**Kick-off: reception robot for hospital lobbies**

A firm that rents equipment to hospitals wants a wheeled reception robot. It greets visitors on a touchscreen, reads their card, prints a ticket, leads them to a department and returns to a dock to charge. Units move from site to site, get bumped, pushed and wiped with disinfectant, and see spilt drinks.

**Volume and cost**
- 200 a year.
- Build cost below €7,000 each, tooling below €100,000 in all.

**Size and mass**
- At most 620 mm wide, 600 mm deep and 1,700 mm high.
- At most 80 kg.

**Driving**
- 1 m/s on level floors.
- Ramps of 5 degrees, held there if power fails.
- Door sills of 8 mm and lift gaps of 20 mm.
- It must stop short of people and stair edges.

**Energy**
- 8 hours at 105 W average, recharged within the other 16.
- The fleet's spare packs are 25.2 V.

**Handling loads**
- A 40 N push on the screen from any side must not overturn it.
- The emergency stop takes a 250 N blow.
- Whatever opens for a new paper roll takes 50 N of hand force.
- The place where visitors lay cards bears 2 kg.

**Must fit**
- The fleet's 23.8 inch touch monitor: VESA 100 with M4 threads, 527 x 296 mm active area.
- ISO 7810 ID-1 cards.
- Ticket rolls 80 mm wide and 60 mm in diameter.
- A stop button to IEC 60947-5-1.

**Service**
- One technician changes battery or electronics on site, with the robot standing on its wheels.

**Our means**
We weld, turn, print plastics, bend tube, cut and fold sheet, mill and assemble. Suppliers cast, forge, spin, extrude, mould and form plastics, cut gears, wind springs, cut rubber and foam, coat, and make circuit boards.

**Design reasoning**

**1. Loads worked out from the brief**
- Ramp: 80 kg x 9.81 x sin 5° = 68 N.
- Push: the middle of the screen is 1,348 mm up, for standing and seated visitors. 40 N there is 54 Nm at the floor.
- Stop: I allow 340 mm from 1 m/s, 70 mm of it delay. That is 1.85 m/s².

**2. A round base that turns on the spot**
With a drive axle at the rear of a 600 mm base, the nose sweeps a radius near 500 mm in a turn. Two driven wheels in the middle keep the sweep to about 280 mm, at the screen's corners. Three support points are simpler, but on a 250 mm radius their nearest edge is only 125 mm from the centre. I use two wheels, four castors and a roller just clear of the floor at each end. The nearest edge over which the robot can fall is then about 147 mm from the centre, with the castors at their worst. The base is 510 mm across, 540 mm over the bumpers.

**3. Wheels that keep their grip**
- Rigid wheels between four castors hang free over a dip. Sprung castors would let the tall column sway. So each wheel slides on two 12 mm hardened rods with 10 mm of droop.
- Four springs of 2.8 N/mm, squeezed 14 mm, give about 160 N. With the carriages' own weight the wheels press down with about 266 N.
- A rubber block 1 mm above each carriage props the robot when it leans.
- A gearmotor needs some 150 mm inboard of the wheel. Between wheel and battery there are 77 mm. An 8 inch hub servo needs no gearbox.
- Torque: 68 N x 0.1015 m / 2 = 3.5 Nm a wheel, against 7 Nm rated. The spring-applied brakes hold 14 / 0.1015 = 138 N.
- If the whole 785 N stands on two wheels, each bush sees 392 x 50 / 36 / 2 = 272 N, against 410 N. Peak motor torque at the same moment would bring about 490 N, over that rating: the static rating must cover it, or larger bushes are needed. Sill crossings go into the endurance test. The 16 mm hollow axle sees about 40 MPa.

**4. Weight where it helps**
The base plate is 15 mm steel, about 15 kg. At an estimated 73 kg (716 N) the castors carry 450 N. Against a rearward push they resist with 450 x 0.125 = 56 Nm, just over the 54 needed, but under the 61 from the screen's top edge: there the robot nods onto its tail roller. A 5 mm plate removes 10 kg and leaves 44 Nm, so the front castors would lift. A 25 mm plate would bring the robot to 83 kg, over the limit.

**5. Sills**
A 50 mm castor wheel at an 8 mm step needs a push of 1.08 times its load. A 60 mm acetal roller, 3 mm off the floor under the nose, meets the step first and needs 0.66. A second one guards the tail in reverse.

Driving forward, though, the rear castors arrive before the tail roller, and the nose roller is already off a narrow sill when the front ones arrive. Either pair alone would need 225 x 1.08 = 243 N, or friction of 0.91 under the drive wheels. So a shorter roller, 74 mm long, runs between the castors of each pair and meets the sill before them: by 14 mm at the front and by 19 mm at the rear. The rear one stands 3 mm clear of the tail roller, which leaves it a lead of 9 mm in reverse.

**6. A column frame without welding**
A welded frame needs a fixture and drilling afterwards. Two 40 x 40 mm aluminium profiles, 1,050 mm long, are cross-drilled in a jig that sets every bracket's height. The screen push puts 45 Nm on the deck, and two 4 mm steel gussets spread it. The 60 mm between the profiles is left for cables and air. M8 threads in their tops take eye bolts for hoisting.

The screen is fixed to a 3 mm steel VESA bracket. A tilting neck would add a drive and moving cables for no stated need.

**7. A skin to suit the tooling budget**
Injection tools for every large cover would break the €100,000. Twelve covers are vacuum formed in ABS, 2 to 3 mm thick, with flanks that lean so they leave the tool. Both skirt parts share a tool, as do both shoulder parts. Only the card desk is injection moulded: its 0.6 mm deep card fields, narrowing slot and reader bosses cannot be formed from one sheet. Small intricate pieces are printed in PA12.

**8. Seeing people and edges**
- A laser scanner looks out of a slot from 263 to 292 mm, with its floor sealed against spills. Sonars sit in the dark band below, and two depth cameras look out through it.
- Two sensors behind the screen's lower edge look 30 degrees forward of straight down. They meet the floor about 580 mm ahead of the front castors, against the 340 mm stop.
- Front and rear bumpers switch after 3 mm and give 9 mm more. With the rear one's arc of 100 degrees the front one would leave the sides to the sonars alone, so it reaches round them, through 236 degrees. Near anything the robot slows to 0.1 m/s, from which it stops in about 8 mm.

**9. Power and stopping**
- The 25.2 V, 40 Ah pack gives 1,008 Wh x 0.9 / 105 W = 8.6 h. At 2.8 A it fills in 40 / 2.8 = 14.3 h plus a slow tail, about 15 h.
- Three nickel-plated copper strips at the rear meet the dock. I allow 10 N from each dock finger.
- One contact of the stop button drops the drive and brake relays. The other cuts the brake feed and the driver's enable input. Neither needs the controller.
- The button sits on a 3 mm aluminium stay across both profiles: 250 x 141 / 4 = 8,800 Nmm on 117 mm³ is 75 MPa, against about 190 MPa yield.

**10. Cables**
Leads pass the deck through grommets and climb in rubber-lined clips, the larger feeds and a network lead on one profile, signals and the small feeds for lights and fan on the other. Motor leads leave through the hollow axles with slack for the wheel's travel.

**Making**
- Laser-cut steel: base plate, deck, sled, shelves, cross bars. Tapped holes want plate of 4 mm or more; thinner sheet gets clinch nuts.
- Laser-cut and bent: gussets, hangers, stays, brackets, tray, yoke.
- Milled 6061: suspension blocks, carriers and caps, with paired bores cut in one set-up.
- Turned or faced bar: posts, guide rods, roller axles, rollers.
- Cut flat, then bent hot: polycarbonate bands and ABS contact carrier.
- Bought: hub motors, castors, ball bushes, battery, driver, computers, router, sensors, monitor, printer, readers, speakers, fan, buttons.

**Assembly**
1. Castors and both wheel modules go on the base plate, then battery guard and posts.
2. The deck, built up with profiles, router, scanner, depth cameras and power board, is screwed down.
3. Rollers, front skirt and belly pan follow.
4. The battery slides in from the rear, and the electronics rack behind it on a sled.
5. Rear skirt, shoulders and slot liner follow.
6. Cross bars, speakers, printer and head bracket, then front shell, shield and card desk.
7. Host computer, stays with stop button, head, rear shell, service door.

For service, the rear shell, rear shoulder and rear skirt come off; the rack is then unplugged and freed by two screws, and the battery follows it out.

**Check against the brief**
- Size: met, 552 x 540 x 1,525 mm.
- Mass: not shown, as the estimate of 73 kg is within a tenth of the limit. The pieces must be added up before release, and the first robot is to be weighed.
- Speed: met, 565°/s on a 203 mm tyre is 1.0 m/s.
- Ramp and holding: motors and brakes met, 3.5 of 7 Nm, and 138 N against 68 N. Grip on a wet ramp is to be tested: with 266 N on the wheels it needs friction of 68 / 266 = 0.26, and more at the ramp's foot, where the springs relax. If it slips, it needs grippier tyres: stiffer springs would take load off the castors, which need it against the 40 N push.
- Sills of 8 mm: to be tested. With a roller between the castors each pair takes 225 x 0.66 = 149 N, or friction of 0.56 under the drive wheels, which a wet floor may not give. That is 149 x 0.1015 / 2 = 7.6 Nm a wheel, for a moment above the rated 7 but well below the peak of 18. A sill above about 2.5 mm under the drive wheels lifts one pair of castors, so the robot rocks. The rubber blocks must be stiff to prop it; its balance while rocking is still to be worked out. The controller therefore crosses sills at 0.1 m/s, and square to them: beyond about 7 degrees, or 4 in reverse, a castor arrives before its roller. Short of grip, it needs larger castors and rollers.
- Gaps of 20 mm: to be tested; a castor wheel sinks 2.1 mm into one.
- People and stair edges: to be tested. The 340 mm stop needs friction of 73 x 1.85 / 266 = 0.51 under the drive wheels, so a wet floor lengthens it. The floor sensors see an edge 580 mm ahead. Less 70 mm of delay, that leaves room to brake at 0.98 m/s², with friction of 73 x 0.98 / 266 = 0.27. If the wet grip, once measured, is lower, the controller's top speed comes down until the robot stops within the 580 mm, and the 1 m/s is then missed until the grip is raised. On each side some 55 mm between the front and rear bumpers are left to the sonars, until a longer rear bumper covers them.
- Running time: met when new, 8.6 h; missed at 80% of capacity, a pack's usual end of life, with 6.9 h, so it needs about 47 Ah. Recharge: met, 840 / 25.2 / 2.8 = 11.9 h plus the tail.
- Spare packs: 25.2 V met; size and plug are to be asked of the buyer.
- 40 N push: met. Pushed sideways at the screen's top edge it overturns at 716 x 0.147 / 1.52 = 69 N, a little less as it leans. One side's castors can lift from about 31 N, so it rocks.
- Leaning visitors: missed. It is not for leaning on, yet visitors will: wheels and castors must move outward as far as the 600 mm allow, and base plate, deck, skirt and shoulders have to be laid out anew round them. Even 200 mm from the centre the edge holds only 716 x 0.2 / 1.35 = 106 N, so a notice on the bezel, under the picture, also warns visitors not to lean.
- Stop button, 250 N: the stay meets it at 75 MPa. Held as a steady push it would tip the robot, from about 716 x 0.2 / 0.985 = 145 N, so the buyer must say how long the blow lasts: for a held push the button must come down to 716 x 0.2 / 250 = 0.57 m. A short blow on the whole robot is to be tested.
- Paper hatch, 50 N: to be tested, above all when open, where the hatch levers on its sill. The load on its hinge pins must be worked out first.
- Card desk, 2 kg: met. 20 N at the desk's front edge, 150 mm ahead of the frame, puts 20 x 150 / 116 = 26 N on each pair of tabs, which are 116 mm apart in height. That is 13 x 21 / 16 = 17 MPa in the yoke's ears, against a yield of at least 140.
- Monitor, cards, paper and stop button: met. The bezel opens 536 x 312 mm, the card fields are 87 x 56 mm, the printer takes the 80 x 60 roll, and the button's hole is 22.3 mm.
- Wiping and spills: to be tested. Disinfectant can craze stressed ABS, and the castors are unsealed: sealed ones are needed, and another sheet if the ABS crazes.
- Service on its wheels: met, but reaching the battery takes 26 screws, the price of closed covers.
- Cost: neither build nor tooling is costed; both need quotes before release. Formed covers, one injection tool, jig-drilled profiles and gearless motors serve it.

**Next**

The model that follows doesn't have the wider stance for leaning visitors yet, and that holds up its release.

design.py (build123d, millimetres) builds the pieces and their assembly, and ends with product, the parts list, where each made piece names the folder of its shop programs. Its other words: bodies: what moves as one, the first standing still; joins: how the copies of a body hold; joints: a tree, each at 0 in the pose drawn; holds_by: the pair that keeps a setting, or hand, or load; stops: copies that meet at the end of a range; rolls: how it runs on the floor; springs: their two ends; cables: drawn only; order: each copy with the way it comes from, and how far; show: about six seconds of the product at work; along: threaded on before the wire is fixed; bends: pressed aside as the other moves; carries: the load of its use; yearly: how many are made in a year; spec: the ratings, loads, sizes and flows of such a product; drives: what moves each axis; tools: tool points with their payload. Part 1 of 4:

FILE: design.py
"""Hospital reception robot: a screen on a sculpted column, on a round base with two sprung hub motors."""

import functools
import math

from build123d import *


# ---------------------------------------------------------------- sizes: the skin
WALL = 3  # large formed covers
THIN, PAN_T, REAR_T = 2.5, 2.75, 2.9  # head cover, belly pan, rear shell
SEAM = 1
BOND, TAPE, COAT = 0.1, 0.2, 0.1  # glue line, adhesive tape, powder coat
DRAFT = 1  # on the mouldings
EDGE_BREAK = 0.3  # on the cut edges of service door and slot liner, which a hand meets
BASE_R = 255
PAN_R, PAN_TOP_R, PAN_Z = 214, 225, 27.25
SKIRT_Z, SKIRT_CORNER, SKIRT_DRAFT, SKIRT_HOLE_R = 52, 22, 3, 205
BAND_Z, BAND_TOP, BAND_R, BAND_T = 119, 172, 251.5, 2
BAND_LOW, BAND_HIGH = BAND_Z - 10, BAND_TOP + 6  # it laps behind skirt and shoulder
SHOULDER_KNEE, SHOULDER_TOP_R, SHOULDER_HOLE_R = (253.5, 203), 228, 198
SLOT_Z, SLOT_TOP = 263, 292  # the scanner's slot
CHIN_Y, CHIN_R, CHIN_BLEND = -188, 50, 15  # the swelling under the scanner
HOOD_Y, HOOD_R, HOOD_Z, HOOD_SLOPE, HOOD_EDGE, HOOD_BLEND = -178, 62, 320, 29, 14, 12
BUMPER_Z, BUMPER_H, BUMPER_NOSE, BUMPER_RIB = 96, 28, 8, 2
BUMPER_ARCS = {-1: 236, 1: 100}  # the front one reaches round the sides
BUMPER_T = 15  # the edge switches after 3 and gives 9 more
BUMPER_LEAD, LEAD_HOLE = 40, 6  # degrees from a bumper's middle to its lead
SONAR_Z, SONAR_PITCH, SONAR_EYE = 146, 25, 18
SONAR_ANGLES = (-158, -135, -90, -45, 0, 45, 90, 135, 158)  # from straight ahead
BUTTON_ANGLE, BUTTON_Z, BUTTON_D, BUTTON_H = 101, 150, 16, 16
EYE_HOLE, BUTTON_HOLE = SONAR_EYE + 0.6, BUTTON_D + 0.4
SOCKET_ANGLE, CHARGE_D = -112, 16  # GX16 socket for a charger's lead, in a hole like the button's
SPLIT_ANGLE = 122  # skirt and band part here, and their rear parts pull off for service
SPLIT_Y = round(-BAND_R * math.cos(math.radians(SPLIT_ANGLE)))
BAND_ARCS = {-1: 2 * SPLIT_ANGLE, 1: 360 - 2 * SPLIT_ANGLE - 0.5}  # front and rear part
PORT_W, PORT_H, PORT_CORNER = 108, 46, 4  # the rear band's window for the charging strips
PEEP_W, PEEP_H, PEEP_Z, PEEP_CORNER = 90, 22, 152.5, 4  # a depth camera's slot, black in the dark band
PEEP_GAP, PEEP_THROAT = 1, (77, 12)  # a funnel leads from the lenses up to it

# Column rows: height, half width, depth to the front, depth to the rear, fullness, forward lean
COLUMN = [
    (202, 254, 254, 254, 2.0, 0),
    (292, 214, 214, 214, 2.0, 0),
    (382, 184, 183, 185, 2.15, 0),
    (472, 165, 160, 165, 2.45, 0),
    (562, 155, 146, 152, 2.8, 0),
    (652, 151, 139, 144, 3.1, 0),
    (742, 149, 136, 139, 3.3, 0),
    (832, 147, 135, 136, 3.4, 0),
    (922, 144, 134, 134, 3.4, 0),
    (1012, 140, 133, 133, 3.4, 0),
    (1102, 136, 132, 132, 3.4, 0),
    (1192, 132, 131, 131, 3.4, 5),
    (1282, 129, 131, 131, 3.4, 24),
    (1372, 127, 131, 131, 3.4, 66),
    (1462, 126, 131, 131, 3.4, 135),
    (1552, 126, 131, 131, 3.4, 205),
]
COLUMN_DRAFT = 1.4  # degrees for each step of fullness over a circle
FRONT_ROWS = 13  # rows that the front half uses
WAIST_Z = 937  # where shield, collar and front shell end

# U outlines of the front: lowest point, then arcs (radius, degrees) from the middle outward
COLLAR_U = (362, ((400, 13), (62, 74)))
OPENING_U = (426, ((200, 14), (68, 62), (1100, 14)))
SHIELD_U = (497, ((220, 16), (62, 64), (1240, 10)))
COLLAR_T, COLLAR_Y = 2, -72
SHIELD_Y, SHIELD_BACK, SHIELD_SIDE, SHIELD_FOOT, SHIELD_DRAFT = -145, -94, 24, 46, 3
SCOOP = ((-186, 1.5, -2), (-169, 1.5, 1), (-152, 2, 9), (-136, 4, 23), (-122, 10, 42), (-112, 24, 60))  # y, inset, lift
SCOOP_TOP, SCOOP_LAP, SCOOP_EDGE = 535, 10, 3.5
STRIP_W, LIGHT_Z, LIGHT_TOP, TRIM_TOP = 6, 480, 802, 1120

RECESS_W, RECESS_H, RECESS_Z, RECESS_DEEP = 180, 150, 800, 10  # the bevelled frame round the hatch
HATCH_W, HATCH_H, HATCH_T, HATCH_GAP = 152, 120, 4, 0.5
GRIP_W, GRIP_DEEP, GRIP_T, GRIP_BEAD = 48, 14, 2.5, 4  # pull lip under the frame's upper bevel
TICKET_W, TICKET_H, TICKET_Z = 104, 6, 772
CODE_W, CODE_H, CODE_Z = 50, 7, 884

DESK_W, DESK_Z, DESK_EDGE, PLINTH_TOP = 248, 940, 12, 957
DESK_LOW, DESK_HIGH = (-142, 1006), (-90, 1090)  # the sloping face: y, z
NECK_KNEE, NECK_TOP = (-84, 1120), (-44, 1178)
SHELF_W, SHELF_Y, SHELF_Z, SHELF_CORNER, SHELF_FALL = 212, -40, 1128, 32, 20
DIP_W, DIP_DEEP = 76, 6  # the finger dip in the shelf's floor
CHEEK_Y = -62
DESK_ROOT, DESK_BLEND = WALL / 2, 2  # radii in the corners between the desk's walls, and behind its edges
FOOT_W, FOOT_T, FOOT_LAND, SHUT_OFF = 280, 2, 0.5, 4  # a lip inside the desk's open foot; its edge leans, as the mould's halves shut along it
FIELD_W, FIELD_H, FIELD_CORNER, FIELD_X, FIELD_DEEP = 87, 56, 3, 57, 0.6  # takes an ISO 7810 ID-1 card, 85.6 x 54 with corners of R3.18
LEDGE_H, LEDGE_T = 2, 2.5  # the card stands on a ledge along the field's lower edge
CARD_W, CARD_H, CARD_Z = 62, 6, 983
THROAT_W, THROAT_H, FUNNEL = 54.8, 1.4, 7  # the slot narrows to the reader's mouth

HEAD_W, HEAD_H, HEAD_Z, HEAD_CORNER = 552, 338, 1348, 16
FACE_Y, BEZEL_DEEP, BEZEL_T = -48, 16, 2
BEZEL_TAPE = 0.5  # double-sided acrylic foam tape between bezel and glass, which lets the bezel grow with heat
VIEW_W, VIEW_H, VIEW_UP = 536, 312, 2  # frames the 527 x 296 active area of a 23.8 inch panel
NOTICE_W, NOTICE_H, NOTICE_T, NOTICE_DOWN = 240, 8, 0.2, 158.8  # a label on the bezel's lower edge
BACK_W, BACK_H = 480, 329  # the head's flat back
LOOK_X, LOOK_AT, LOOK_ANGLE = 200, (-8.5, -149), 30  # floor sensors look out under the screen, so far forward of straight down
LOOK_HOLE, LOOK_HOLE_Y, LOOK_PORT, LOOK_PORT_D = 14, -18, (95, -125), 10  # holes for their beams and their lead
LOOK_FIX, LOOK_SEAT_W, LOOK_SEAT_T, LOOK_SEAT_FIX = (17, 1.5), 44, 13, (7, -138)  # their seats
BAR_W, BAR_TOP_W, BAR_H, BAR_DEEP = 284, 236, 8, 38

BAY_Y, BAY_W, BAY_Z, BAY_TOP, BAY_SLOPE, BAY_EDGE = 118, 150, 575, 1075, 30, 12  # the flat bay in the rear shell
DOOR_W, DOOR_H, DOOR_Z, DOOR_T, DOOR_LAP = 128, 322, 765, 1.5, (9, 18)  # service door
STOP_Z, STOP_HOLE, STOP_PORT = 985, 22.3, 42  # IEC 60947-5-1 panel hole; the shell lifts off over the 40 mm head
RELEASE_X, RELEASE_H, RELEASE_PORT = 44, 8, 24  # the button that frees the brakes
GRILLE_PITCH, GRILLE_D, GRILLE_RINGS, GRILLE_X = 9.5, 7, 3, 140  # speaker holes, 44% of the cone
LAP_W, LAP_T, LAP_BOSS, LAP_SCREW_Y, SHELL_HOLE = 28, 2.5, 10, 8, 5  # strips behind the seam between front and rear
LAPS = {"Lower lap strip": (296, 584, (340, 540)), "Upper lap strip": (616, 889, (750,)), "Desk lap strip": (997, 1083, (1040,))}  # from, to, screws
SCANNER_GAP, SEAL_W, SEAL_T, SEAL_GRIP, DAM_S, DAM_SQUEEZE = 2, 6, 2, 1, 8, 2.5  # the scanner slot's floor is sealed against spills

# ---------------------------------------------------------------- sizes: the chassis
CLEAR = {3: 3.4, 4: 4.5, 5: 5.5, 6: 6.6, 8: 9}
PITCH = {3: 0.5, 4: 0.7, 5: 0.8, 6: 1, 8: 1.25}
CLINCH = {3: (4.2, 6.3, 1.5), 4: (5.4, 7.9, 2)}  # self-clinching nuts: hole, body, height
PILOT = 11  # takes the head of an M6 screw, which locates a suspension module
PLATE_Z, PLATE_T, PLATE_R = 65, 15, 232  # heavy plate: it keeps the castors down under the tall column
PLATE_TOP = PLATE_Z + PLATE_T
DECK_Z, DECK_T, DECK_R = 220, 5, 228
DECK_TOP = DECK_Z + DECK_T
POST_D, POST_L, POSTS = 20, DECK_Z - PLATE_TOP, ((166, -130), (122, 80), (170, 120))
SKIRT_FIX_R, SKIRT_FIX_ANGLES = 216, (25, 56, 122)
CLEAT_R, CLEAT_ANGLES, CLEAT_W, CLEAT_H = 222, (136, 149, -136, -149), 20, 26  # the rear skirt's cleats are screwed to the base plate from above
ACCESS_D = 12  # lets a driver through the deck
PAN_FIX = ((104, 76), (104, -76), (-104, 76), (-104, -76), (72, 176), (72, -176), (-72, 176), (-72, -176))
SKIRT_GAP, PAN_GAP = PLATE_Z - SKIRT_Z - WALL, round(PLATE_Z - PAN_Z - PAN_T)
SHOULDER_FIX = {-1: ((190, -30), (110, -130)), 1: ((205, 30), (128, 164))}  # front and rear half

WHEEL_X, WHEEL_D, WHEEL_W, RIM_D = 170, 203, 50, 164  # 8 inch hub servo
AXLE_Z, AXLE_D, AXLE_FLATS, AXLE_OUT = WHEEL_D / 2, 16, 14, 70
TRAVEL = 10
ROD_X, ROD_Y, ROD_D, ROD_SEAT = 120, 43, 12, 4
CARRIER_W, CARRIER_L, CARRIER_H, CARRIER_Z = 36, 116, 63, 101
CARRIER_TOP = CARRIER_Z + CARRIER_H
CAP_L, CAP_H, CAP_GAP, CAP_FIX, AXLE_SLOT = 48, 17, 0.5, (19, 32), AXLE_D + 0.2
CAP_Z = CARRIER_Z - CAP_GAP - CAP_H
BUSH_D, BUSH_L, BUSH_PROUD = 21, 30, 3  # LM12UU in an H7 bore; the upper one stands proud and centres the spring
LOWER_T, LOWER_X, LOWER_L, LOWER_FIX = 8, (-35, 16), 124, (-27, 45)
NOTCH_X, NOTCH_W = -21, 54  # room for the clamp cap
UPPER_T, UPPER_L, UPPER_FIX, SPRING_SEAT = 14, 122, 18, 2
UPPER_Z = DECK_Z - UPPER_T
ROD_Z = PLATE_TOP + LOWER_T - ROD_SEAT
ROD_L = UPPER_Z + SPRING_SEAT + ROD_SEAT - ROD_Z
SPRING_D, SPRING_WIRE, SPRING_COILS, SPRING_FREE = 27, 2.4, 8, 58
SPRING_L = UPPER_Z + SPRING_SEAT - CARRIER_TOP
BUMP_D, BUMP_GAP = 32, 1  # rubber of 80 Shore A, 175 N/mm: the wheel follows a dip freely, but props the robot as soon as it leans
BUMP_L = UPPER_Z - CARRIER_TOP - BUMP_GAP
DROOP_D, DROOP_BORE, DROOP_L = 28, 22, CARRIER_Z - TRAVEL - PLATE_TOP - LOWER_T

CASTOR_AT = {"front": (175, 38), "rear": (198, 138)}  # radius, and degrees to each side of straight ahead
CASTOR_PLATE, CASTOR_HOLES, CASTOR_D, CASTOR_TRAIL, CASTOR_ROOM = 60, 48, 50, 16, 44
# A roller runs just clear of the floor at each end: it meets a sill before the castors, and catches a nod
ROLLER_Y, ROLLER_CLEAR, ROLLER_D, ROLLER_END, ROLLER_L, ROLLER_AXLE = -205, 3, 60, 20, 96, 10
ROLLER_Z = ROLLER_CLEAR + ROLLER_D / 2
AXLE_RUN = ROLLER_AXLE - 0.1
AXLE_L = ROLLER_L + 1
INNER_L, INNER_Y, INNER_NOTCH = 74, (-138, 142), (92, 86)  # a shorter roller between the castors of each pair meets a sill before they do
ROLLERS = {"lead roller": (ROLLER_Y, AXLE_L), "tail roller": (-ROLLER_Y, AXLE_L), "front inner roller": (INNER_Y[0], INNER_L + 1), "rear inner roller": (INNER_Y[1], INNER_L + 1)}  # place, length of axle
HANGER_T, HANGER_W, HANGER_EYE, HANGER_FOOT = 4, 36, 18, 25  # it widens from the axle to its foot, to take a sill's blow
HANGER_FIX = (16, 9)  # its screws: out from the axle's end, and ahead of and behind it
NOSE_W, NOSE_L = 114, ROLLER_D + 10  # room for a roller; the front drop sensors look down through it
DROP_ANGLES, DROP_R, DROP_FIX, DROP_HOLE = {"front": 12, "rear": 160}, 239.5, (7, 224), 14
DEPTH_ANGLE, DEPTH_Y, DEPTH_Z, DEPTH_TILT, DEPTH_FIX = 22.5, -216, 138, 20, 45  # the middle of a depth camera's back
DEPTH_DEEP = 25
DEPTH_W, DEPTH_FOOT_Y, DEPTH_FOOT_FIX = 56, -158, (18, -168)  # its bracket

BATTERY_W, BATTERY_L, BATTERY_H, BATTERY_Y, BATTERY_CORNER, BATTERY_GAP = 136, 200, 110, -24, 8, 0.5
BATTERY_FRONT, BATTERY_REAR = BATTERY_Y - BATTERY_L / 2, BATTERY_Y + BATTERY_L / 2
BATTERY_PLUG = (-54, 97)  # across and up its rear face
PAD_W, PAD_L, PAD_T, PAD_FREE = 70, 120, 4, 6  # foam, squeezed by a third
GUARD_T, GUARD_W, GUARD_L, GUARD_FIX = 1.5, 168, 140, (154, 116)
GUARD_TOP = PLATE_TOP + BATTERY_H + PAD_T + GUARD_T
CHOCK_Y, CHOCK_W, CHOCK_H, CHOCK_FOOT, CHOCK_T, CHOCK_FIX = BATTERY_FRONT - PAD_T, 80, 45, 27, 3, (30, 18)  # the battery is pushed against it
CHOCK_PAD, CHOCK_PAD_Z = (60, 30), 107
SLED_T, SLED_FIX, SLED_EAR, SLED_SINK = 5, (98, 166), 18, 9.2  # it carries rack, charging strips and rear drop sensors, and shuts the battery in
SLED_TOP = PLATE_TOP + SLED_T
ROUTER_Y, ROUTER_Z, ROUTER_FIX = 66, 308, 51  # on the left gusset, with its aerials in the plastic column
RACK_Y, RACK_W, RACK_L, RACK_T, RACK_FIX, RACK_GAP = 138, 176, 116, 4, (156, 104), 40
RACK_Z = (SLED_TOP + PAN_GAP, SLED_TOP + PAN_GAP + RACK_T + RACK_GAP)
CASE_W, CASE_L, CASE_H, CASE_FIX, EAR_T = 132, 92, 36, (156, 54), 2  # computers and servo driver
BOARD_T, BOARD_GAP = 1.6, 8
CONTROL_W, CONTROL_L, CONTROL_FIX = 100, 70, (90, 60)
CONTROL_Z = RACK_Z[1] + RACK_T + BOARD_GAP
POWER_W, POWER_L, POWER_Y, POWER_FIX = 132, 136, 118, (122, 126)
POWER_Z = DECK_TOP + BOARD_GAP
CONTACT_W, CONTACT_Y, CONTACT_WALL, CONTACT_FIX = 116, 242, 6, (45, 216)
RAIL_L, RAIL_W, RAIL_T, RAIL_PITCH, RAIL_STUD = 90, 10, 1.5, 14, 32  # charging strips, from the top: minus, sense, plus
MAST_Y = 25
SCANNER_Y, SCANNER_W, SCANNER_FIX, SEAT_T, SEAT_FIX = -190, 50, 20, 5, 38
GROMMET_D, GROMMETS = 30, ((-34, 202), (34, 202), (0, MAST_Y), (-188, 75))

# ---------------------------------------------------------------- sizes: the column frame
MAST, MAST_X, MAST_L, MAST_CORE, MAST_LIP, MAST_HUB, MAST_THREAD = 40, 50, 1050, 6.8, 4.5, 15.6, 24  # 40 x 40 profile, slot 8
MAST_FRONT, MAST_REAR, MAST_SIDE = MAST_Y - MAST / 2, MAST_Y + MAST / 2, MAST_X + MAST / 2
EYE_THREAD = 15  # the profiles' tops take two M8 eye bolts (DIN 580), by which the robot is hoisted
FORK_PLAY = 0.3  # a side, where a bent fork goes over both profiles; their R4 corners are its lead-in
FORK_SIDE = MAST_SIDE + FORK_PLAY
GUSSET_T, GUSSET_Y, GUSSET_H, GUSSET_FOOT, GUSSET_FIX, GUSSET_SLOTS = 4, (7, 150), 205, 36, (22, (25, 85, 135)), (40, 185)
SHEET = 2
LINER_R, LINER_FIX_Z = 208, 276
BAR_L, BAR_WIDE, BAR_T = 274, 24, 3
TABS = ((600, 149.7, 2.6), (905, 141.4, 2.2))  # height, inside of the shell, its slope
DESK_TABS = ((982, 138.3, 2.6), (1098, 133, 2.6))
TAB_L, TAB_W, TAB_FIX, TAB_LEAN = 30, 24, 19, 2
TRAY_H, TRAY_Y, TRAY_W, TRAY_FIX, TRAY_SLOTS, PRINTER_FIX = 80, -114, 194, (176, 50), 56, (40, 40)
ROLL_D, ROLL_W, ROLL_AT = 60, 80, (-60, 817)  # 80 mm ticket paper
HINGE_Y, HINGE_Z, HATCH_OPEN = SHIELD_Y + RECESS_DEEP + HATCH_T, RECESS_Z - HATCH_H / 2 + HATCH_T, 131  # open, it lies on the frame's outer edge
CATCH_X, CATCH_Z, CATCH_GAP, RIB_X = 55, RECESS_Z + HATCH_H / 2 - 5, 0.5, (65, 73)
CODE_FIX, READER_FIX, STUB = 32, 42, 8
SPEAKER_X, SPEAKER_Y, SPEAKER_Z, SPEAKER_CUT, SPEAKER_FIX, SPEAKER_RIM = 106, 56, 1040, 73, 63, 0.8
DUCT_D, DUCT_FLANGE, DUCT_GAP, DUCT_FOAM = 82, 2, 3.5, 5  # a duct leads from each cone to its grille; the rear shell squeezes the foam on its mouth
YOKE_H, YOKE_SLOTS, YOKE_EAR, YOKE_WING = 140, 80, 128, 84
HOST_Z, HOST_SLOTS, HOST_T = 746, 122, 4
STAY_Z, STAY_H, STAY_T, STAY_FIX, STAY_SLOTS = (DOOR_Z - 165, DOOR_Z + 165), 40, 3, (100, 24), 24
CLIP_Z, CLIP_D, CLIP_W, CLIP_T, CLIP_LEGS, CLIP_LINER, CLIP_REACH = (470, 1160), 10, 15, 1, 2.2, 1.8, 14.5  # P-clips; the reach runs from the screw to the bundle
CLIP_RISE = CLIP_D / 2 + CLIP_LINER + CLIP_T
FAN_Z, FAN_S, FAN_T, FAN_FIX = 862, 80, 25, 71.5
FAN_PLUG_X, FAN_PLUG_Z, FAN_PLUG_L = -20, 796, 24  # its in-line plug, on the door
VESA, HEAD_PORT, HEAD_T, HEAD_SLOTS = 100, 44, 3, (1205, 1255)  # VESA MIS-D 100, four M4
CAMERA_W, CAMERA_Y, CAMERA_PORT, CAMERA_HOLE = 120, FACE_Y + 3, -22, 8
CAMERA_PLUG = (6, 3)  # passes the hole in the head cover

# Heights of the tapped cross holes in the profiles: they set the height of every bracket
FRONT_HOLES = {"liner": [LINER_FIX_Z], "bars": [z for z, x, slope in TABS], "tray": [RECESS_Z + k * TRAY_SLOTS / 2 for k in (-1, 1)], "yoke": [SPEAKER_Z + k * YOKE_SLOTS / 2 for k in (-1, 1)]}
FRONT_HOLES |= {"host": [HOST_Z + k * HOST_SLOTS / 2 for k in (-1, 1)], "clips": CLIP_Z}
SIDE_HOLES = {"gussets": [DECK_TOP + z for z in GUSSET_SLOTS], "stays": [STAY_Z[0] - STAY_SLOTS / 2, STAY_Z[0] + STAY_SLOTS / 2, STAY_Z[1], STOP_Z], "head": HEAD_SLOTS}


# ---------------------------------------------------------------- outlines and bodies that the covers are cut from
def across(y):
    """The upright plane at y; it faces forward."""
    return Plane.XZ.offset(-y)


def level(z):
    return Plane.XY.offset(z)


def tan(degrees):
    return math.tan(math.radians(degrees))


def around(radius, angle, z=0):
    """The point at an angle from straight ahead, toward the robot's left."""
    return (radius * math.sin(math.radians(angle)), -radius * math.cos(math.radians(angle)), z)


def keep(x=(-400, 400), y=(-400, 400), z=(0, 1600), mode=Mode.INTERSECT):
    """A box between limits: trims the piece in hand, or adds to it or cuts it by mode."""
    with Locations((min(x), min(y), min(z))):
        Box(max(x) - min(x), max(y) - min(y), max(z) - min(z), align=Align.MIN, mode=mode)


def block(x, y, z):
    keep(x, y, z, Mode.ADD)


def pocket(x, y, z):
    keep(x, y, z, Mode.SUBTRACT)


def bore(plane, places, d, depth, mode=Mode.SUBTRACT):
    """Flat-bottomed holes that go depth into the plane."""
    with BuildSketch(plane) as holes:
        with Locations(*places):
            Circle(d / 2)
    extrude(holes.sketch, amount=-depth, mode=mode)


def boss(plane, places, d, height):
    bore(plane, places, d, -height, Mode.ADD)


def both(*places):
    """Places with their mirror images across the first coordinate."""
    return [(side * p[0], *p[1:]) for p in places for side in (1, -1)]


def grid(w, h, u=0, v=0):
    return [(u + a * w / 2, v + b * h / 2) for a in (1, -1) for b in (1, -1)]


def swung(places, angle):
    """Places on the floor plan, turned about the robot's middle toward its left."""
    return [tuple(Vector(place).rotate(Axis.Z, angle))[:2] for place in places]


def u_outline(shape, top, inset=0, lift=0):
    bottom, arcs = shape
    with BuildSketch() as outline:
        with BuildLine():
            at, way = Vector(0, bottom + inset + lift), Vector(1, 0)
            for radius, angle in arcs:
                arc = JernArc(at, way, radius - inset, angle)
                at, way = arc @ 1, arc % 1
            corner = (at.X + way.X / way.Y * (top - at.Y), top)
            Line(at, corner)
            mirror(about=Plane.YZ)
            Line(corner, (-corner[0], top))
        make_face()
    return outline.face()


def u_prism(shape, inset=0, top=1000):
    with BuildPart() as prism:
        extrude(across(-20) * u_outline(shape, top, inset), amount=260, dir=(0, -1, 0))
    return prism.part


def column_row(row, side, steps=20):
    """Points round the front (-1) or rear (1) half of a row, running on past the parting."""
    z, half, front, rear, n, lean = row
    depth, draft = front if side < 0 else rear, tan(COLUMN_DRAFT * (n - 2))
    points = []
    for k in range(steps + 1):
        c, s = math.cos(math.pi * k / steps), abs(math.sin(math.pi * k / steps))
        r = (abs(c) ** n + s**n) ** (-1 / n)
        points.append(Vector((half - draft * depth * r * s) * r * c, side * depth * r * s - lean, z))
    return [points[0] * 2 - points[1], *points, points[-1] * 2 - points[-2]]


@functools.cache
def column(side, inset=0):
    """Half of the column as one loft, inset from the skin by an even wall."""
    rows = [column_row(row, side) for row in (COLUMN[:FRONT_ROWS] if side < 0 else COLUMN)]
    sections = []
    for j, row in enumerate(rows):
        points = []
        for k, point in enumerate(row):
            along = row[min(k + 1, len(row) - 1)] - row[max(k - 1, 0)]
            up = rows[min(j + 1, len(rows) - 1)][k] - rows[max(j - 1, 0)][k]
            normal = along.cross(up).normalized() * side
            points.append(point - Vector(normal.X, normal.Y) * (inset / (1 - normal.Z**2)))
        curve = Edge.make_spline(points, parameters=list(range(len(points))))
        sections.append(Face(Wire([curve, Edge.make_line(points[-1], points[0])])))
    with BuildPart() as body:
        loft(sections)
    return body.part


def hood(inset):
    with BuildPart() as body:
        with Locations((0, HOOD_Y, SLOT_Z - 20)):
            Cylinder(HOOD_R - inset, 160, align=(Align.CENTER, Align.CENTER, Align.MIN))
        top = Plane((0, HOOD_Y - HOOD_R, HOOD_Z), z_dir=(0, -tan(HOOD_SLOPE), 1)).offset(-inset)
        split(bisect_by=top, keep=Keep.BOTTOM)
        fillet(body.faces().filter_by(GeomType.PLANE).sort_by(Axis.Z)[-1].edges(), HOOD_EDGE - inset)
    return body.part


@functools.cache
def front_body(inset):
    with BuildPart() as body:
        add(column(-1, inset))
        add(hood(inset))
        keep(z=(SLOT_Z, 1600))
        skin = body.faces().sort_by(SortBy.AREA)[-1]
        fillet(skin.edges().filter_by(lambda e: e.center().Y < HOOD_Y and e.center().Z > SLOT_TOP and abs(e.center().X) < HOOD_R), HOOD_BLEND + inset)
    return body.part


@functools.cache
def rear_body(inset):
    grow = inset * tan(BAY_SLOPE / 2)
    with BuildPart() as bay:
        for rise in (0, 60):
            spread = grow + rise / tan(BAY_SLOPE)
            with BuildSketch(across(BAY_Y - inset + rise)):
                with Locations((0, (BAY_Z + BAY_TOP) / 2)):
                    RectangleRounded(BAY_W + 2 * spread, BAY_TOP - BAY_Z + 2 * spread, 16 + spread)
        loft()
    with BuildPart() as body:
        add(column(1, inset))
        add(bay.part, mode=Mode.SUBTRACT)
        fillet(body.faces().sort_by(SortBy.AREA)[-2:].filter_by(lambda f: f.inner_wires())[0].inner_wires()[0].edges(), BAY_EDGE - inset)
    return body.part


def turned(points, radii, inset):
    """A cover's body of revolution through points (r, z), with a radius at each inner point."""
    with BuildPart() as body:
        with BuildSketch(Plane.XZ) as section:
            Polygon(*points, *[(-r, z) for r, z in reversed(points)], align=None)
            for (r, z), radius in zip(points[1:], radii):
                fillet(section.vertices().filter_by(lambda v: abs(abs(v.X) - r) + abs(v.Y - z) < 0.01), radius)
            if inset:
                offset(amount=-inset)
            split(bisect_by=Plane.YZ)
        revolve()
    return body.part


def pan_body(inset):
    rise = SKIRT_Z - PAN_Z
    return turned([(2 * PAN_TOP_R - PAN_R, PAN_Z + 2 * rise), (PAN_R, PAN_Z)], [7], inset)


def skirt_r(z):
    return BASE_R + (z - BAND_Z) * tan(SKIRT_DRAFT)


def skirt_body(inset):
    return turned([(skirt_r(BAND_Z + 25), BAND_Z + 25), (skirt_r(SKIRT_Z), SKIRT_Z)], [SKIRT_CORNER], inset)


def shoulder_body(inset):
    knee_r, knee_z = SHOULDER_KNEE
    flare = (BASE_R - knee_r) / (knee_z - BAND_TOP)
    with BuildPart() as body:
        add(turned([(BASE_R + 25 * flare, BAND_TOP - 25), SHOULDER_KNEE, (SHOULDER_TOP_R, SLOT_Z)], [90], inset))
        with BuildSketch(level(SLOT_Z - inset)):
            with Locations((0, CHIN_Y)):
                Circle(CHIN_R - inset)
        extrude(amount=-58, taper=-3)
        fillet(body.edges().filter_by(GeomType.BSPLINE), CHIN_BLEND + inset)
        fillet(body.faces().sort_by(Axis.Z)[-1].edges(), 5 - inset)
    return body.part


@functools.cache
def shield_body(inset):
    side, foot, run = SHIELD_SIDE - inset, SHIELD_FOOT - inset, 20
    knee = SHIELD_Y + SHIELD_SIDE
    lean = (SHIELD_BACK - knee) * tan(SHIELD_DRAFT)
    top = WAIST_Z + 40
    with BuildPart() as body:
        edge = []
        for angle in (SHIELD_DRAFT, *range(13, 91, 11)):
            drawn_in = 1 - math.cos(math.radians(angle))
            y = knee - side * math.sin(math.radians(angle))
            edge.append(across(y) * u_outline(SHIELD_U, top, inset + lean + side * drawn_in, (foot - side) * drawn_in))
        loft(edge)
        loft([across(SHIELD_BACK + run) * u_outline(SHIELD_U, top, inset - run * tan(SHIELD_DRAFT)), edge[0]])
    return body.part


def bezel_body(inset):
    lean = BEZEL_DEEP * tan(3)
    with BuildPart() as body:
        with BuildSketch(across(FACE_Y + inset)):
            RectangleRounded(HEAD_W - 2 * (lean + inset), HEAD_H - 2 * (lean + inset), HEAD_CORNER - lean - inset)
        extrude(amount=-BEZEL_DEEP - 15, taper=-3)
        fillet(body.edges().group_by(Axis.Y)[0], 4.5 - inset)
    return body.part


def head_cover_body(inset):
    rim = FACE_Y + BEZEL_DEEP + SEAM / 2
    with BuildPart() as body:
        for y in (-inset, rim - 12):
            w, h = (back + (front - back) * y / rim - 2 * inset * math.hypot(1, (front - back) / 2 / rim) for back, front in ((BACK_W, HEAD_W), (BACK_H, HEAD_H)))
            with BuildSketch(across(y)):
                Rectangle(w, h)
        loft()
        fillet([e for e in body.edges() if abs(e.tangent_at().Y) > 0.1], HEAD_CORNER - 4 - inset)
        fillet(body.edges().group_by(Axis.Y)[-1], 7 - inset)
    return body.part


def drafted(w, y, z, mode=Mode.INTERSECT):
    """Trims the piece in hand to a width and two heights at y, with draft toward the front, or cuts that out by mode."""
    spread = 2 * (20 - y) * tan(DRAFT)
    with BuildPart(mode=Mode.PRIVATE) as room:
        with BuildSketch(across(20)):
            with Locations((0, sum(z) / 2)):
                Rectangle(w + spread, z[1] - z[0] + spread)
        extrude(amount=240, taper=DRAFT)
    add(room.part, mode=mode)


def desk_body(inset):
    """The card desk, running on downward and to the rear."""
    low, rear, top = DESK_Z - 30, 10, (2 * NECK_TOP[0] - NECK_KNEE[0], 2 * NECK_TOP[1] - NECK_KNEE[1])
    with BuildPart() as shelf:
        for y, fall, spread in ((SHELF_Y + inset, 0, 0), (SHELF_Y - 60, SHELF_FALL, 3)):
            with BuildSketch(across(y)):
                with Locations((0, SHELF_Z - fall - inset)):
                    RectangleRounded(SHELF_W + 2 * inset + spread, 160, SHELF_CORNER + inset, align=(Align.CENTER, Align.MIN))
        loft()
        for y, fall, spread in ((SHELF_Y + inset, 0, 0), (SHELF_Y - 60, SHELF_FALL, 3)):
            with BuildSketch(across(y)):
                with Locations((0, SHELF_Z - DIP_DEEP - fall - inset)):
                    RectangleRounded(DIP_W + 2 * inset + spread, 60, 10 + inset, align=(Align.CENTER, Align.MIN))
        loft()
        fillet([e for e in shelf.edges(Select.NEW) if abs(e.tangent_at().Y) > 0.5], WALL)
        fillet(shelf.faces().sort_by(Axis.Y)[-1].edges(), DESK_ROOT + inset)
    with BuildPart() as cheeks:
        with BuildSketch(Plane.YZ) as side:
            Polygon((rear, low), (rear, NECK_TOP[1] + 1), (CHEEK_Y / 2 + inset, NECK_TOP[1] + 1), (CHEEK_Y + inset, TRIM_TOP), (CHEEK_Y + inset, low), align=None)
            fillet(side.vertices().filter_by_position(Axis.Y, DESK_Z, NECK_TOP[1]), DESK_EDGE - inset)
        extrude(amount=DESK_W, both=True)
        add(column(-1, inset), mode=Mode.INTERSECT)
        if inset:
            fillet([e for e in cheeks.edges() if e.center().Y < CHEEK_Y / 2 and abs(e.tangent_at().Z) > 0.5], DESK_BLEND)
    with BuildPart() as plinth:
        block((-DESK_W, DESK_W), (SHIELD_Y + inset, SHIELD_Y + 40), (low, PLINTH_TOP - inset))
        drafted(DESK_W - 2 * inset, CHEEK_Y, (0, 1600))
        fillet([e for e in plinth.edges().group_by(Axis.Y)[0] if e.length < 100], DESK_EDGE + 2 - inset)
        if inset:
            fillet(plinth.edges().group_by(Axis.Z)[-1].sort_by(Axis.Y)[0], DESK_ROOT)
    with BuildPart() as body:
        with BuildSketch(Plane.YZ) as side:
            Polygon((rear, low - inset), (rear, top[1]), top, NECK_KNEE, DESK_HIGH, DESK_LOW, (DESK_LOW[0], low - inset), align=None)
            fillet(side.vertices().filter_by_position(Axis.Y, DESK_Z, NECK_TOP[1]), DESK_EDGE + 4)
            if inset:
                offset(amount=-inset)
        extrude(amount=DESK_W, both=True)
        drafted(DESK_W - 2 * inset, CHEEK_Y, (0, 1600))
        ends = body.faces().filter_by(lambda f: abs(f.normal_at().X) > 0.9).edges()
        fillet([e for e in ends if e.center().Y < 0 and DESK_Z - 20 < e.center().Z < top[1] - 10], DESK_EDGE - inset)
        add([plinth.part, cheeks.part])
        add(shelf.part, mode=Mode.SUBTRACT)
        if inset:
            fillet([e for e in body.edges(Select.NEW) if e.center().Y < NECK_TOP[0]], DESK_BLEND)
        drafted(2 * DESK_W, 0, (0, NECK_TOP[1] - inset))
        fillet([body.edges().sort_by_distance(root)[0] for root in both((DESK_W / 2 - inset, CHEEK_Y + inset, CARD_Z))], DESK_ROOT + inset)
        if inset:
            fillet([e for e in body.faces().sort_by(Axis.Z)[-1].edges() if e.center().Y < 0], DESK_ROOT)
    return body.part


def desk_room():
    """The inside of the card desk; it runs on downward through the window in the foot's lip."""
    flank, cheek = DESK_W / 2 - WALL - FOOT_LAND, FOOT_W / 2 - FOOT_LAND
    front, rear, lean = SHIELD_Y - 10, 20, tan(SHUT_OFF)
    edge = [(flank - (CHEEK_Y - front) * lean, front), (flank, CHEEK_Y), (cheek + CHEEK_Y * lean, CHEEK_Y), (cheek + rear * lean, rear)]
    with BuildPart() as lip:
        block((-DESK_W, DESK_W), (SHIELD_Y, rear), (DESK_Z - 40, PLINTH_TOP))
        drafted(3 * DESK_W, SHIELD_Y, (DESK_Z + FOOT_T, 1600), Mode.SUBTRACT)
        with BuildSketch():
            Polygon(*edge, *[(-x, y) for x, y in reversed(edge)], align=None)
        extrude(amount=PLINTH_TOP, mode=Mode.SUBTRACT)
    with BuildPart() as room:
        add(desk_body(WALL))
        add(lip.part, mode=Mode.SUBTRACT)
    return room.part


# ---------------------------------------------------------------- formed covers
def formed(body, wall, **limits):
    """A cover as it leaves the forming tool, with its rim trimmed."""
    with BuildPart() as cover:
        add(body(0))
        add(body(wall), mode=Mode.SUBTRACT)
        keep(**limits)
    return cover.part


def skirt_fixings():
    return both(*[around(SKIRT_FIX_R, angle)[:2] for angle in SKIRT_FIX_ANGLES])


def castor_centres(*ends):
    return both(*[around(*CASTOR_AT[end])[:2] for end in ends])


def roller_notches():
    with BuildSketch() as notches:
        with Locations((0, ROLLER_Y), (0, -ROLLER_Y)):
            RectangleRounded(NOSE_W, NOSE_L, 8)
        with Locations((0, INNER_Y[0]), (0, INNER_Y[1])):
            RectangleRounded(*INNER_NOTCH, 8)
    return notches.sketch


def pan_wells():
    with BuildSketch() as wells:
        with Locations(*both((WHEEL_X - 0.5, 0))):
            RectangleRounded(WHEEL_W + 7, 166, 8)
        with Locations(*castor_centres(*CASTOR_AT)):
            Circle(CASTOR_ROOM)
    return wells.sketch


def pan_windows():
    with BuildSketch() as windows:
        add(pan_wells())
        add(roller_notches())
    return windows.sketch


def make_belly_pan():
    with BuildPart() as pan:
        add(formed(pan_body, PAN_T, z=(0, SKIRT_Z - SEAM / 2)))
        extrude(pan_windows(), amount=SKIRT_Z, mode=Mode.SUBTRACT)
        bore(level(PAN_Z + PAN_T), PAN_FIX, CLEAR[4], PAN_T)
    return pan.part


def skirt_window():
    with BuildSketch() as window:
        Circle(SKIRT_HOLE_R)
        RectangleRounded(2 * WHEEL_X + WHEEL_W + 10, 200, 16)
        with Locations(*castor_centres("rear")):
            Circle(CASTOR_ROOM)
        add(roller_notches())
    return window.sketch


def radial(angle, radius, z):
    """The plane that touches the base at an angle from straight ahead; it faces outward."""
    return Plane(around(radius, angle, z), x_dir=around(1, angle + 90), z_dir=around(1, angle))


def drop_windows():
    with BuildSketch() as windows:
        with Locations(*both(around(DROP_R, DROP_ANGLES["rear"]))):
            Circle(DROP_HOLE / 2)
    return windows.sketch


def bumper_lead(side):
    return BUMPER_LEAD + 180 * (side > 0)


def make_skirt(side=-1):  # front (-1) or rear (1) part
    with BuildPart() as skirt:
        add(formed(skirt_body, WALL, y=(SPLIT_Y + side * SEAM / 2, side * 300), z=(0, BAND_Z)))
        extrude(skirt_window(), amount=PLATE_TOP, mode=Mode.SUBTRACT)
        bore(radial(bumper_lead(side), BASE_R, BUMPER_Z), [(0, 0)], LEAD_HOLE, 8)
        if side < 0:
            bore(level(SKIRT_Z + WALL), skirt_fixings(), CLEAR[4], WALL)
        else:
            extrude(drop_windows(), amount=PLATE_Z, mode=Mode.SUBTRACT)
    return skirt.part


def shoulder_window(side):
    with BuildSketch() as window:
        if side > 0:
            Circle(SHOULDER_HOLE_R)
        else:
            with Locations((0, SCANNER_Y)):
                RectangleRounded(SCANNER_W + 2 * SCANNER_GAP, SCANNER_W + 2 * SCANNER_GAP, 5 + SCANNER_GAP)
    return window.sketch


def make_shoulder(side=-1):  # front (-1) or rear (1) half
    with BuildPart() as shoulder:
        add(formed(shoulder_body, WALL, y=(side * SEAM / 2, side * 300), z=(BAND_TOP + SEAM / 2, SLOT_TOP)))
        extrude(level(SLOT_Z) * shoulder_window(side), amount=-WALL, mode=Mode.SUBTRACT)
        bore(level(SLOT_Z), both(*SHOULDER_FIX[side]), CLEAR[4], WALL)
    return shoulder.part


def make_scanner_seal():
    with BuildPart() as seal:
        with BuildSketch():
            RectangleRounded(SCANNER_W + 2 * SEAL_W, SCANNER_W + 2 * SEAL_W, 5 + SEAL_W)
            RectangleRounded(SCANNER_W - SEAL_GRIP, SCANNER_W - SEAL_GRIP, 5, mode=Mode.SUBTRACT)  # it grips the scanner
        extrude(amount=SEAL_T)
    return seal.part


def make_slot_seal():
    """Foam along the foot of the slot liner's wall, over the seam between the shoulders."""
    with BuildPart() as seal:
        with BuildSketch():
            Rectangle(2 * LINER_R, DAM_S)
        extrude(amount=DAM_S)
    return seal.part


def make_front_shell():
    with BuildPart() as shell:
        add(formed(front_body, WALL, y=(-300, -SEAM / 2), z=(SLOT_TOP, WAIST_Z)))
        add(u_prism(OPENING_U), mode=Mode.SUBTRACT)
    return shell.part


def collar_body(inset):
    return column(-1, inset - COLLAR_T - BOND)


def make_collar():
    with BuildPart() as collar:
        add(formed(collar_body, COLLAR_T, y=(-300, COLLAR_Y), z=(SLOT_TOP, WAIST_Z)))
        add(u_prism(COLLAR_U), mode=Mode.INTERSECT)
        add(u_prism(OPENING_U), mode=Mode.SUBTRACT)
    return collar.part


def scoop_body(wall):
    """The inside of the front shell, with the bowl sunk in it."""
    with BuildPart() as bowl:
        loft([across(y + wall * k / 5) * u_outline(OPENING_U, 900, inset - wall * math.sqrt(1 - (k / 5) ** 2), lift) for k, (y, inset, lift) in enumerate(SCOOP)])
    with BuildPart() as body:
        add(column(-1, WALL + BOND + wall))
        keep(z=(COLLAR_U[0], SCOOP_TOP + 40))
        add(bowl.part, mode=Mode.SUBTRACT)
        skin = body.faces().sort_by(SortBy.AREA)[-1]
        fillet(skin.edges().filter_by(lambda edge: edge.bounding_box().max.Y < SCOOP[-1][0]), SCOOP_EDGE - wall)
    return body.part


def make_scoop():
    """Its flange is bonded behind the front shell."""
    with BuildPart() as scoop:
        add(formed(scoop_body, THIN, y=(-300, SCOOP[-1][0] + THIN), z=(OPENING_U[0] - SCOOP_LAP, SCOOP_TOP)))
        add(u_prism(SHIELD_U, -SEAM), mode=Mode.SUBTRACT)
    return scoop.part


def grille():
    """Holes in a hexagon, before each speaker."""
    n = GRILLE_RINGS
    rows = [(j, i - n + abs(j) / 2) for j in range(-n, n + 1) for i in range(2 * n + 1 - abs(j))]
    return [(SPEAKER_Y + j * GRILLE_PITCH * math.sqrt(3) / 2, SPEAKER_Z + i * GRILLE_PITCH) for j, i in rows]


def stay_fixings():
    return [place for z in STAY_Z for place in grid(*STAY_FIX, v=z)]


def bay_windows():
    with BuildSketch() as opening:
        with Locations((0, DOOR_Z)):
            RectangleRounded(DOOR_W - 2 * DOOR_LAP[0], DOOR_H - 2 * DOOR_LAP[1], 8)
        with Locations((0, STOP_Z)):
            Circle(STOP_PORT / 2)
        with Locations((RELEASE_X, STOP_Z)):
            Circle(RELEASE_PORT / 2)
    return opening.sketch


@functools.cache
def seam_plane(z, side=1):
    """The plane that touches the rear shell at a screw behind the seam; it faces outward."""
    point, normal = max(column(1).find_intersection_points(Axis((0, LAP_SCREW_Y, z), (1, 0, 0))), key=lambda hit: hit[0].X)
    way = Vector(side * normal.X, normal.Y, normal.Z)
    return Plane((side * point.X, point.Y, point.Z), Vector(0, 0, 1).cross(way), way)


def seam_planes():
    return [seam_plane(z, side) for low, high, screws in LAPS.values() for z in screws for side in (1, -1)]


def make_rear_shell():
    with BuildPart() as shell:
        add(formed(rear_body, REAR_T, y=(SEAM / 2, 300), z=(SLOT_Z + SEAM / 2, 1500)))
        extrude(across(BAY_Y) * bay_windows(), amount=REAR_T, mode=Mode.SUBTRACT)
        bore(across(BAY_Y - REAR_T), stay_fixings(), SHELL_HOLE, REAR_T)
        for plane in seam_planes():
            bore(plane.offset(1), [(0, 0)], SHELL_HOLE, REAR_T + 2)
        bore(Plane.YZ.offset(GRILLE_X), grille(), GRILLE_D, 2 * GRILLE_X)
    return shell.part


def shield_windows():
    with BuildSketch() as windows:
        with Locations((0, RECESS_Z)):
            RectangleRounded(RECESS_W + 0.6, RECESS_H + 0.6, 5.3)
        with Locations((0, CODE_Z)):
            SlotOverall(CODE_W, CODE_H)
    return windows.sketch


def make_shield():
    with BuildPart() as shield:
        add(formed(shield_body, WALL, y=(-300, SHIELD_BACK), z=(0, WAIST_Z)))
        extrude(across(SHIELD_Y - 1) * shield_windows(), amount=-WALL - 2, mode=Mode.SUBTRACT)
    return shield.part


def bezel_window():
    with BuildSketch() as window:
        with Locations((0, VIEW_UP)):
            RectangleRounded(VIEW_W, VIEW_H, 7)
    return window.sketch


def make_bezel():
    with BuildPart() as bezel:
        add(formed(bezel_body, BEZEL_T, y=(-100, FACE_Y + BEZEL_DEEP), z=(-HEAD_H, HEAD_H)))
        extrude(across(FACE_Y) * bezel_window(), amount=-BEZEL_T, mode=Mode.SUBTRACT)
    return bezel.part


def head_vents():
    with BuildSketch() as vents:
        Circle(HEAD_PORT / 2)
        with Locations(LOOK_PORT):
            Circle(LOOK_PORT_D / 2)
        with Locations(*grid(380, 200)):
            with GridLocations(0, 14, 1, 4):
                SlotOverall(56, 5)
    return vents.sketch


def seat_fixings():
    return both(*[(LOOK_X + x, z) for x, z in both(LOOK_SEAT_FIX)])


def make_head_cover():
    with BuildPart() as cover:
        add(formed(head_cover_body, THIN, y=(FACE_Y + BEZEL_DEEP + SEAM / 2, 10), z=(-HEAD_H, HEAD_H)))
        extrude(across(0) * head_vents(), amount=THIN, mode=Mode.SUBTRACT)
        bore(across(-THIN), grid(VESA, VESA), CLEAR[4], THIN)
        bore(across(-THIN), seat_fixings(), CLEAR[3], THIN)
        bore(level(HEAD_H / 2), [(0, CAMERA_PORT)], CAMERA_HOLE, 10)
        bore(level(-HEAD_H / 2), both((LOOK_X, LOOK_HOLE_Y)), LOOK_HOLE, -10)
    return cover.part


def band_openings(side):
    """Angle, offset across, height, and width, height and corner radius of each opening in the front (-1) or rear (1) band."""
    eyes = [(angle, x, SONAR_Z, (EYE_HOLE,)) for angle in SONAR_ANGLES if (abs(angle) > SPLIT_ANGLE) == (side > 0) for x in (SONAR_PITCH / 2, -SONAR_PITCH / 2)]
    if side > 0:
        return eyes + [(180, 0, SONAR_Z, (PORT_W, PORT_H, PORT_CORNER))]
    holes = [(angle, 0, BUTTON_Z, (BUTTON_HOLE,)) for angle in (BUTTON_ANGLE, SOCKET_ANGLE)]
    return eyes + holes + [(angle, 0, PEEP_Z, (PEEP_W, PEEP_H, PEEP_CORNER)) for angle in (DEPTH_ANGLE, -DEPTH_ANGLE)]


def make_sonar_band(side=-1):  # front (-1) or rear (1) part
    with BuildPart() as band:
        with BuildSketch(Plane.YZ):
            with Locations((side * (BAND_R - BAND_T / 2), (BAND_LOW + BAND_HIGH) / 2)):
                Rectangle(BAND_T, BAND_HIGH - BAND_LOW)
        revolve(revolution_arc=BAND_ARCS[side] / 2)
        mirror(about=Plane.YZ)
        for angle, x, z, size in band_openings(side):
            with BuildSketch(radial(angle, BASE_R, z)):
                with Locations((x, 0)):
                    RectangleRounded(*size) if len(size) > 1 else Circle(size[0] / 2)
            extrude(amount=-20, mode=Mode.SUBTRACT)
    return band.part


# ---------------------------------------------------------------- moulded and printed covers
def lap_strip(low, high, screws):
    """Its front half is bonded inside a front cover; the rear shell lies on the other half, and is screwed to it."""
    with BuildPart() as strip:
        add(formed(lambda inset: column(1, WALL + BOND + inset), LAP_T, x=(0, BASE_R), y=(0, LAP_W / 2), z=(low, high)))
        for z in screws:
            seat = seam_plane(z).offset(-WALL - BOND)
            bore(seat.offset(-LAP_T / 2), [(0, 0)], LAP_BOSS, LAP_BOSS - LAP_T / 2, Mode.ADD)
            bore(seat.offset(1), [(0, 0)], 5, LAP_BOSS + 1)
        mirror(about=Plane.XZ)  # so that it fits either side
    return strip.part


def make_lower_lap_strip():
    return lap_strip(*LAPS["Lower lap strip"])


def make_upper_lap_strip():
    return lap_strip(*LAPS["Upper lap strip"])


def make_desk_lap_strip():
    return lap_strip(*LAPS["Desk lap strip"])


def make_light_strip(side=1):
    with BuildPart() as strip:
        add(u_prism(OPENING_U, BOND))
        add(u_prism(OPENING_U, BOND + STRIP_W, 1100), mode=Mode.SUBTRACT)
        keep(x=(0, 200), z=(LIGHT_Z, LIGHT_TOP))
        add(collar_body(0), mode=Mode.INTERSECT)
        add(column(-1, WALL), mode=Mode.SUBTRACT)
        if side < 0:
            mirror(about=Plane.YZ, mode=Mode.REPLACE)
    return strip.part


def make_side_trim():
    """It is bonded to the card desk's flank, and keeps a seam clear of the radius at the cheek."""
    with BuildPart() as trim:
        with BuildSketch() as outline:
            Polygon((-SEAM, 0), (-SEAM, TRIM_TOP - LIGHT_TOP - SEAM), (-12, TRIM_TOP - LIGHT_TOP - SEAM), (-30, WAIST_Z - LIGHT_TOP), (-38, 0), align=None)
            fillet(outline.vertices(), 2)
        extrude(amount=STRIP_W)
    return trim.part


def desk_plane():
    """The sloping face of the card desk, about its middle."""
    low, high = Vector(0, *DESK_LOW), Vector(0, *DESK_HIGH)
    return Plane((low + high) / 2, x_dir=(1, 0, 0), z_dir=Vector(1, 0, 0).cross(high - low))


def card_funnel():
    with BuildPart() as funnel:
        for depth, w, h, corner in ((0, CARD_W, CARD_H, 2.9), (FUNNEL, THROAT_W, THROAT_H, 0.3)):
            with BuildSketch(across(DESK_LOW[0] + depth)):
                with Locations((0, CARD_Z)):
                    RectangleRounded(w, h, corner)
        loft()
    return funnel.part

def make_card_desk():
    inside = across(DESK_LOW[0] + WALL)
    with BuildPart() as desk:
        add(desk_body(0))
        add(desk_room(), mode=Mode.SUBTRACT)
        drafted(2 * DESK_W, SHIELD_Y, (DESK_Z, 1600))
        keep(y=(-200, -SEAM / 2))
        floor = desk_plane().offset(-FIELD_DEEP)
        with BuildSketch(floor):
            with Locations(*both((FIELD_X, 0))):
                RectangleRounded(FIELD_W, FIELD_H, FIELD_CORNER)
        extrude(amount=2, dir=(0, -1, 0), mode=Mode.SUBTRACT)
        for x, y in both((FIELD_X, -(FIELD_H + LEDGE_T - 1) / 2)):
            for out in (-1, LEDGE_H / -floor.z_dir.Y):
                with BuildSketch(Plane(floor.origin - (0, out, 0), floor.x_dir, floor.z_dir)):
                    with Locations((x, y)):
                        Rectangle(FIELD_W - 2 * FIELD_CORNER - 3 * out * tan(DRAFT), LEDGE_T - 3 * out * tan(DRAFT))
            loft()
        with BuildSketch(inside):  # the funnel's wall
            with Locations((0, CARD_Z)):
                RectangleRounded(CARD_W + 2, CARD_H + 2, CARD_H / 2)
        extrude(amount=WALL - FUNNEL, taper=DRAFT)
        add(card_funnel(), mode=Mode.SUBTRACT)
        with BuildSketch(inside):  # bosses for the card reader
            with Locations(*both((READER_FIX, CARD_Z))):
                Circle(3.3)
        extrude(amount=-STUB, taper=DRAFT)
        bore(inside.offset(-STUB), both((READER_FIX, CARD_Z)), 2.3, -STUB - 0.6)
    return desk.part


def make_hatch_frame():
    face, lip = SHIELD_Y + RECESS_DEEP, SHIELD_Y + WALL + BOND
    throat_w, throat_h = HATCH_W + 2 * HATCH_GAP, HATCH_H + 2 * HATCH_GAP
    with BuildPart() as frame:
        with BuildSketch(across(SHIELD_Y)):
            RectangleRounded(RECESS_W, RECESS_H, 5)
        extrude(amount=-WALL - 4)
        with BuildSketch(across(lip)):  # the flange that is bonded behind the shield
            RectangleRounded(RECESS_W + 12, RECESS_H + 14, 6)
            with Locations((0, CODE_Z - RECESS_Z)):
                RectangleRounded(2 * CODE_FIX + 14, 24, 5)
        extrude(amount=-WALL)
        with BuildSketch(across(lip)):
            RectangleRounded(throat_w + 14, throat_h + 26, 4)
        extrude(amount=lip - HINGE_Y - 7)
        boss(across(TRAY_Y), grid(*TRAY_FIX), 12, TRAY_Y - lip - 1)
        boss(across(lip + WALL + STUB), both((CODE_FIX, CODE_Z - RECESS_Z)), 7, STUB)
        with BuildSketch(across(SHIELD_Y)):
            RectangleRounded(RECESS_W - 3, RECESS_H - 3, 4)
        with BuildSketch(across(face)):
            RectangleRounded(throat_w, throat_h, 0.5)
        loft(mode=Mode.SUBTRACT)
        pocket((-throat_w / 2, throat_w / 2), (face, HINGE_Y + 8), (-throat_h / 2, throat_h / 2))
        with BuildSketch(Plane.YZ):  # the sill runs in under the hinge
            Polygon((SHIELD_Y, (3 - RECESS_H) / 2), (HINGE_Y + 2.5, -throat_h / 2), (SHIELD_Y, -throat_h / 2), align=None)
        extrude(amount=throat_w / 2, both=True, mode=Mode.SUBTRACT)
        for side in (1, -1):  # the hatch shuts against these
            block((side * CATCH_X - 8, side * CATCH_X + 8), (HINGE_Y, HINGE_Y + 7), (CATCH_Z - RECESS_Z - 5, throat_h / 2))
        bore(across(HINGE_Y), both((CATCH_X, CATCH_Z - RECESS_Z)), 6.3, 3 + CATCH_GAP + BOND)
        bore(Plane.YZ.offset(RECESS_W), [(HINGE_Y, HINGE_Z - RECESS_Z)], 3.1, 2 * RECESS_W)
        bore(across(TRAY_Y), grid(*TRAY_FIX), 5, -10)
        bore(across(lip + WALL + STUB), both((CODE_FIX, CODE_Z - RECESS_Z)), 2.3, -9)
        with BuildSketch(across(lip)):
            with Locations((0, CODE_Z - RECESS_Z)):
                SlotOverall(CODE_W, CODE_H)
        extrude(amount=-WALL, mode=Mode.SUBTRACT)
    return frame.part


def make_hatch():
    """About its hinge line."""
    with BuildPart() as hatch:
        block((-HATCH_W / 2, HATCH_W / 2), (-HATCH_T, 0), (0, HATCH_H - HATCH_T))
        Cylinder(HATCH_T, HATCH_W, rotation=(0, 90, 0))
        top, tip = HATCH_H - HATCH_T, -HATCH_T - GRIP_DEEP
        with BuildSketch(Plane.YZ) as lip:  # a fingertip hooks behind its bead from below
            Polygon((0, top), (tip, top), (tip, top - GRIP_T - GRIP_BEAD), (tip + GRIP_T, top - GRIP_T - GRIP_BEAD), (tip + GRIP_T, top - GRIP_T), (0, top - GRIP_T), align=None)
            fillet(lip.vertices().filter_by(lambda v: v.X < -HATCH_T), 1)
        extrude(amount=GRIP_W / 2, both=True)
        with BuildSketch(across(0)):
            with Locations((0, TICKET_Z - HINGE_Z)):
                SlotOverall(TICKET_W, TICKET_H)
        extrude(amount=HATCH_T, mode=Mode.SUBTRACT)
        bore(across(0), both((CATCH_X, CATCH_Z - HINGE_Z)), 6.3, -3 - BOND)
        for side in (1, -1):
            block([side * x for x in RIB_X], (0, HATCH_T), (0, HATCH_H - 20))  # ribs bridge the ticket slot
            bore(Plane.YZ.offset(side * HATCH_W / 2), [(0, 0)], 3.4, side * 14)
    return hatch.part


def make_camera_bar():
    """About the middle of the head's top edge."""
    crest, front, back = FACE_Y + BEZEL_DEEP, FACE_Y + 1, FACE_Y + 1 + BAR_DEEP
    fall = (HEAD_H - BACK_H) / 2 / -crest
    with BuildPart() as bar:
        with BuildSketch(Plane.YZ):
            Polygon((front, TAPE - (crest - front) * tan(3)), (crest + SEAM / 2, TAPE), (back, TAPE - (back - crest - SEAM / 2) * fall), (back - 4, BAR_H), (front, BAR_H), align=None)
        extrude(amount=BAR_W / 2, both=True)
        with BuildSketch(across(0)):
            Polygon(*both((BAR_W / 2, -6)), (-BAR_W / 2, 1.5), *reversed(both((BAR_TOP_W / 2, BAR_H))), (BAR_W / 2, 1.5), align=None)
        extrude(amount=60, mode=Mode.INTERSECT)
        pocket((-CAMERA_W / 2 - 0.3, CAMERA_W / 2 + 0.3), (CAMERA_Y - BOND, back - 8), (-6, BAR_H - 1.5))
        for side in (1, -1):
            pocket((side * (CAMERA_W / 2 + 3), side * (BAR_TOP_W / 2 - 4)), (front + 6, back - 8), (-6, BAR_H - 2))
        bore(across(front), [(0, 3.6), *both((22, 3.6))], 4, 3)  # colour camera, infrared camera and its lamp
        bore(across(front), both((50, 3.6)), 2, 3)  # microphones
    return bar.part


def look_plane(x=0):
    """The back of a floor sensor, about the middle of the screen; it faces along the beam."""
    return Plane((x, *LOOK_AT), x_dir=(1, 0, 0), z_dir=(0, -tan(LOOK_ANGLE), -1))


def make_sensor_seat():
    """It is screwed inside the head cover, and aims a floor sensor."""
    with BuildPart() as seat:
        block((-LOOK_SEAT_W / 2, LOOK_SEAT_W / 2), (-THIN - LOOK_SEAT_T, -THIN), (LOOK_AT[1] - 3, LOOK_SEAT_FIX[1] + 6))
        split(bisect_by=look_plane(), keep=Keep.BOTTOM)
        bore(look_plane(), both(LOOK_FIX), 2.3, 8.5)
        bore(across(-THIN), both(LOOK_SEAT_FIX), 2.3, -9)
    return seat.part


def make_camera_funnel():
    """It fills the room between a depth camera and the band, and leaves only air before the lenses."""
    face = depth_plane().offset(DEPTH_DEEP + TAPE)
    with BuildPart() as funnel:
        with BuildSketch(face):
            RectangleRounded(PEEP_W + 2, 25, PEEP_CORNER)
        extrude(amount=20)
        Cylinder(BAND_R - BAND_T - PEEP_GAP, 2 * DECK_Z, mode=Mode.INTERSECT)
        with BuildSketch(face):
            RectangleRounded(*PEEP_THROAT, PEEP_CORNER)
        with BuildSketch(radial(0, BAND_R, PEEP_Z)):
            RectangleRounded(PEEP_W, PEEP_H, PEEP_CORNER)
        loft(mode=Mode.SUBTRACT)
    return funnel.part
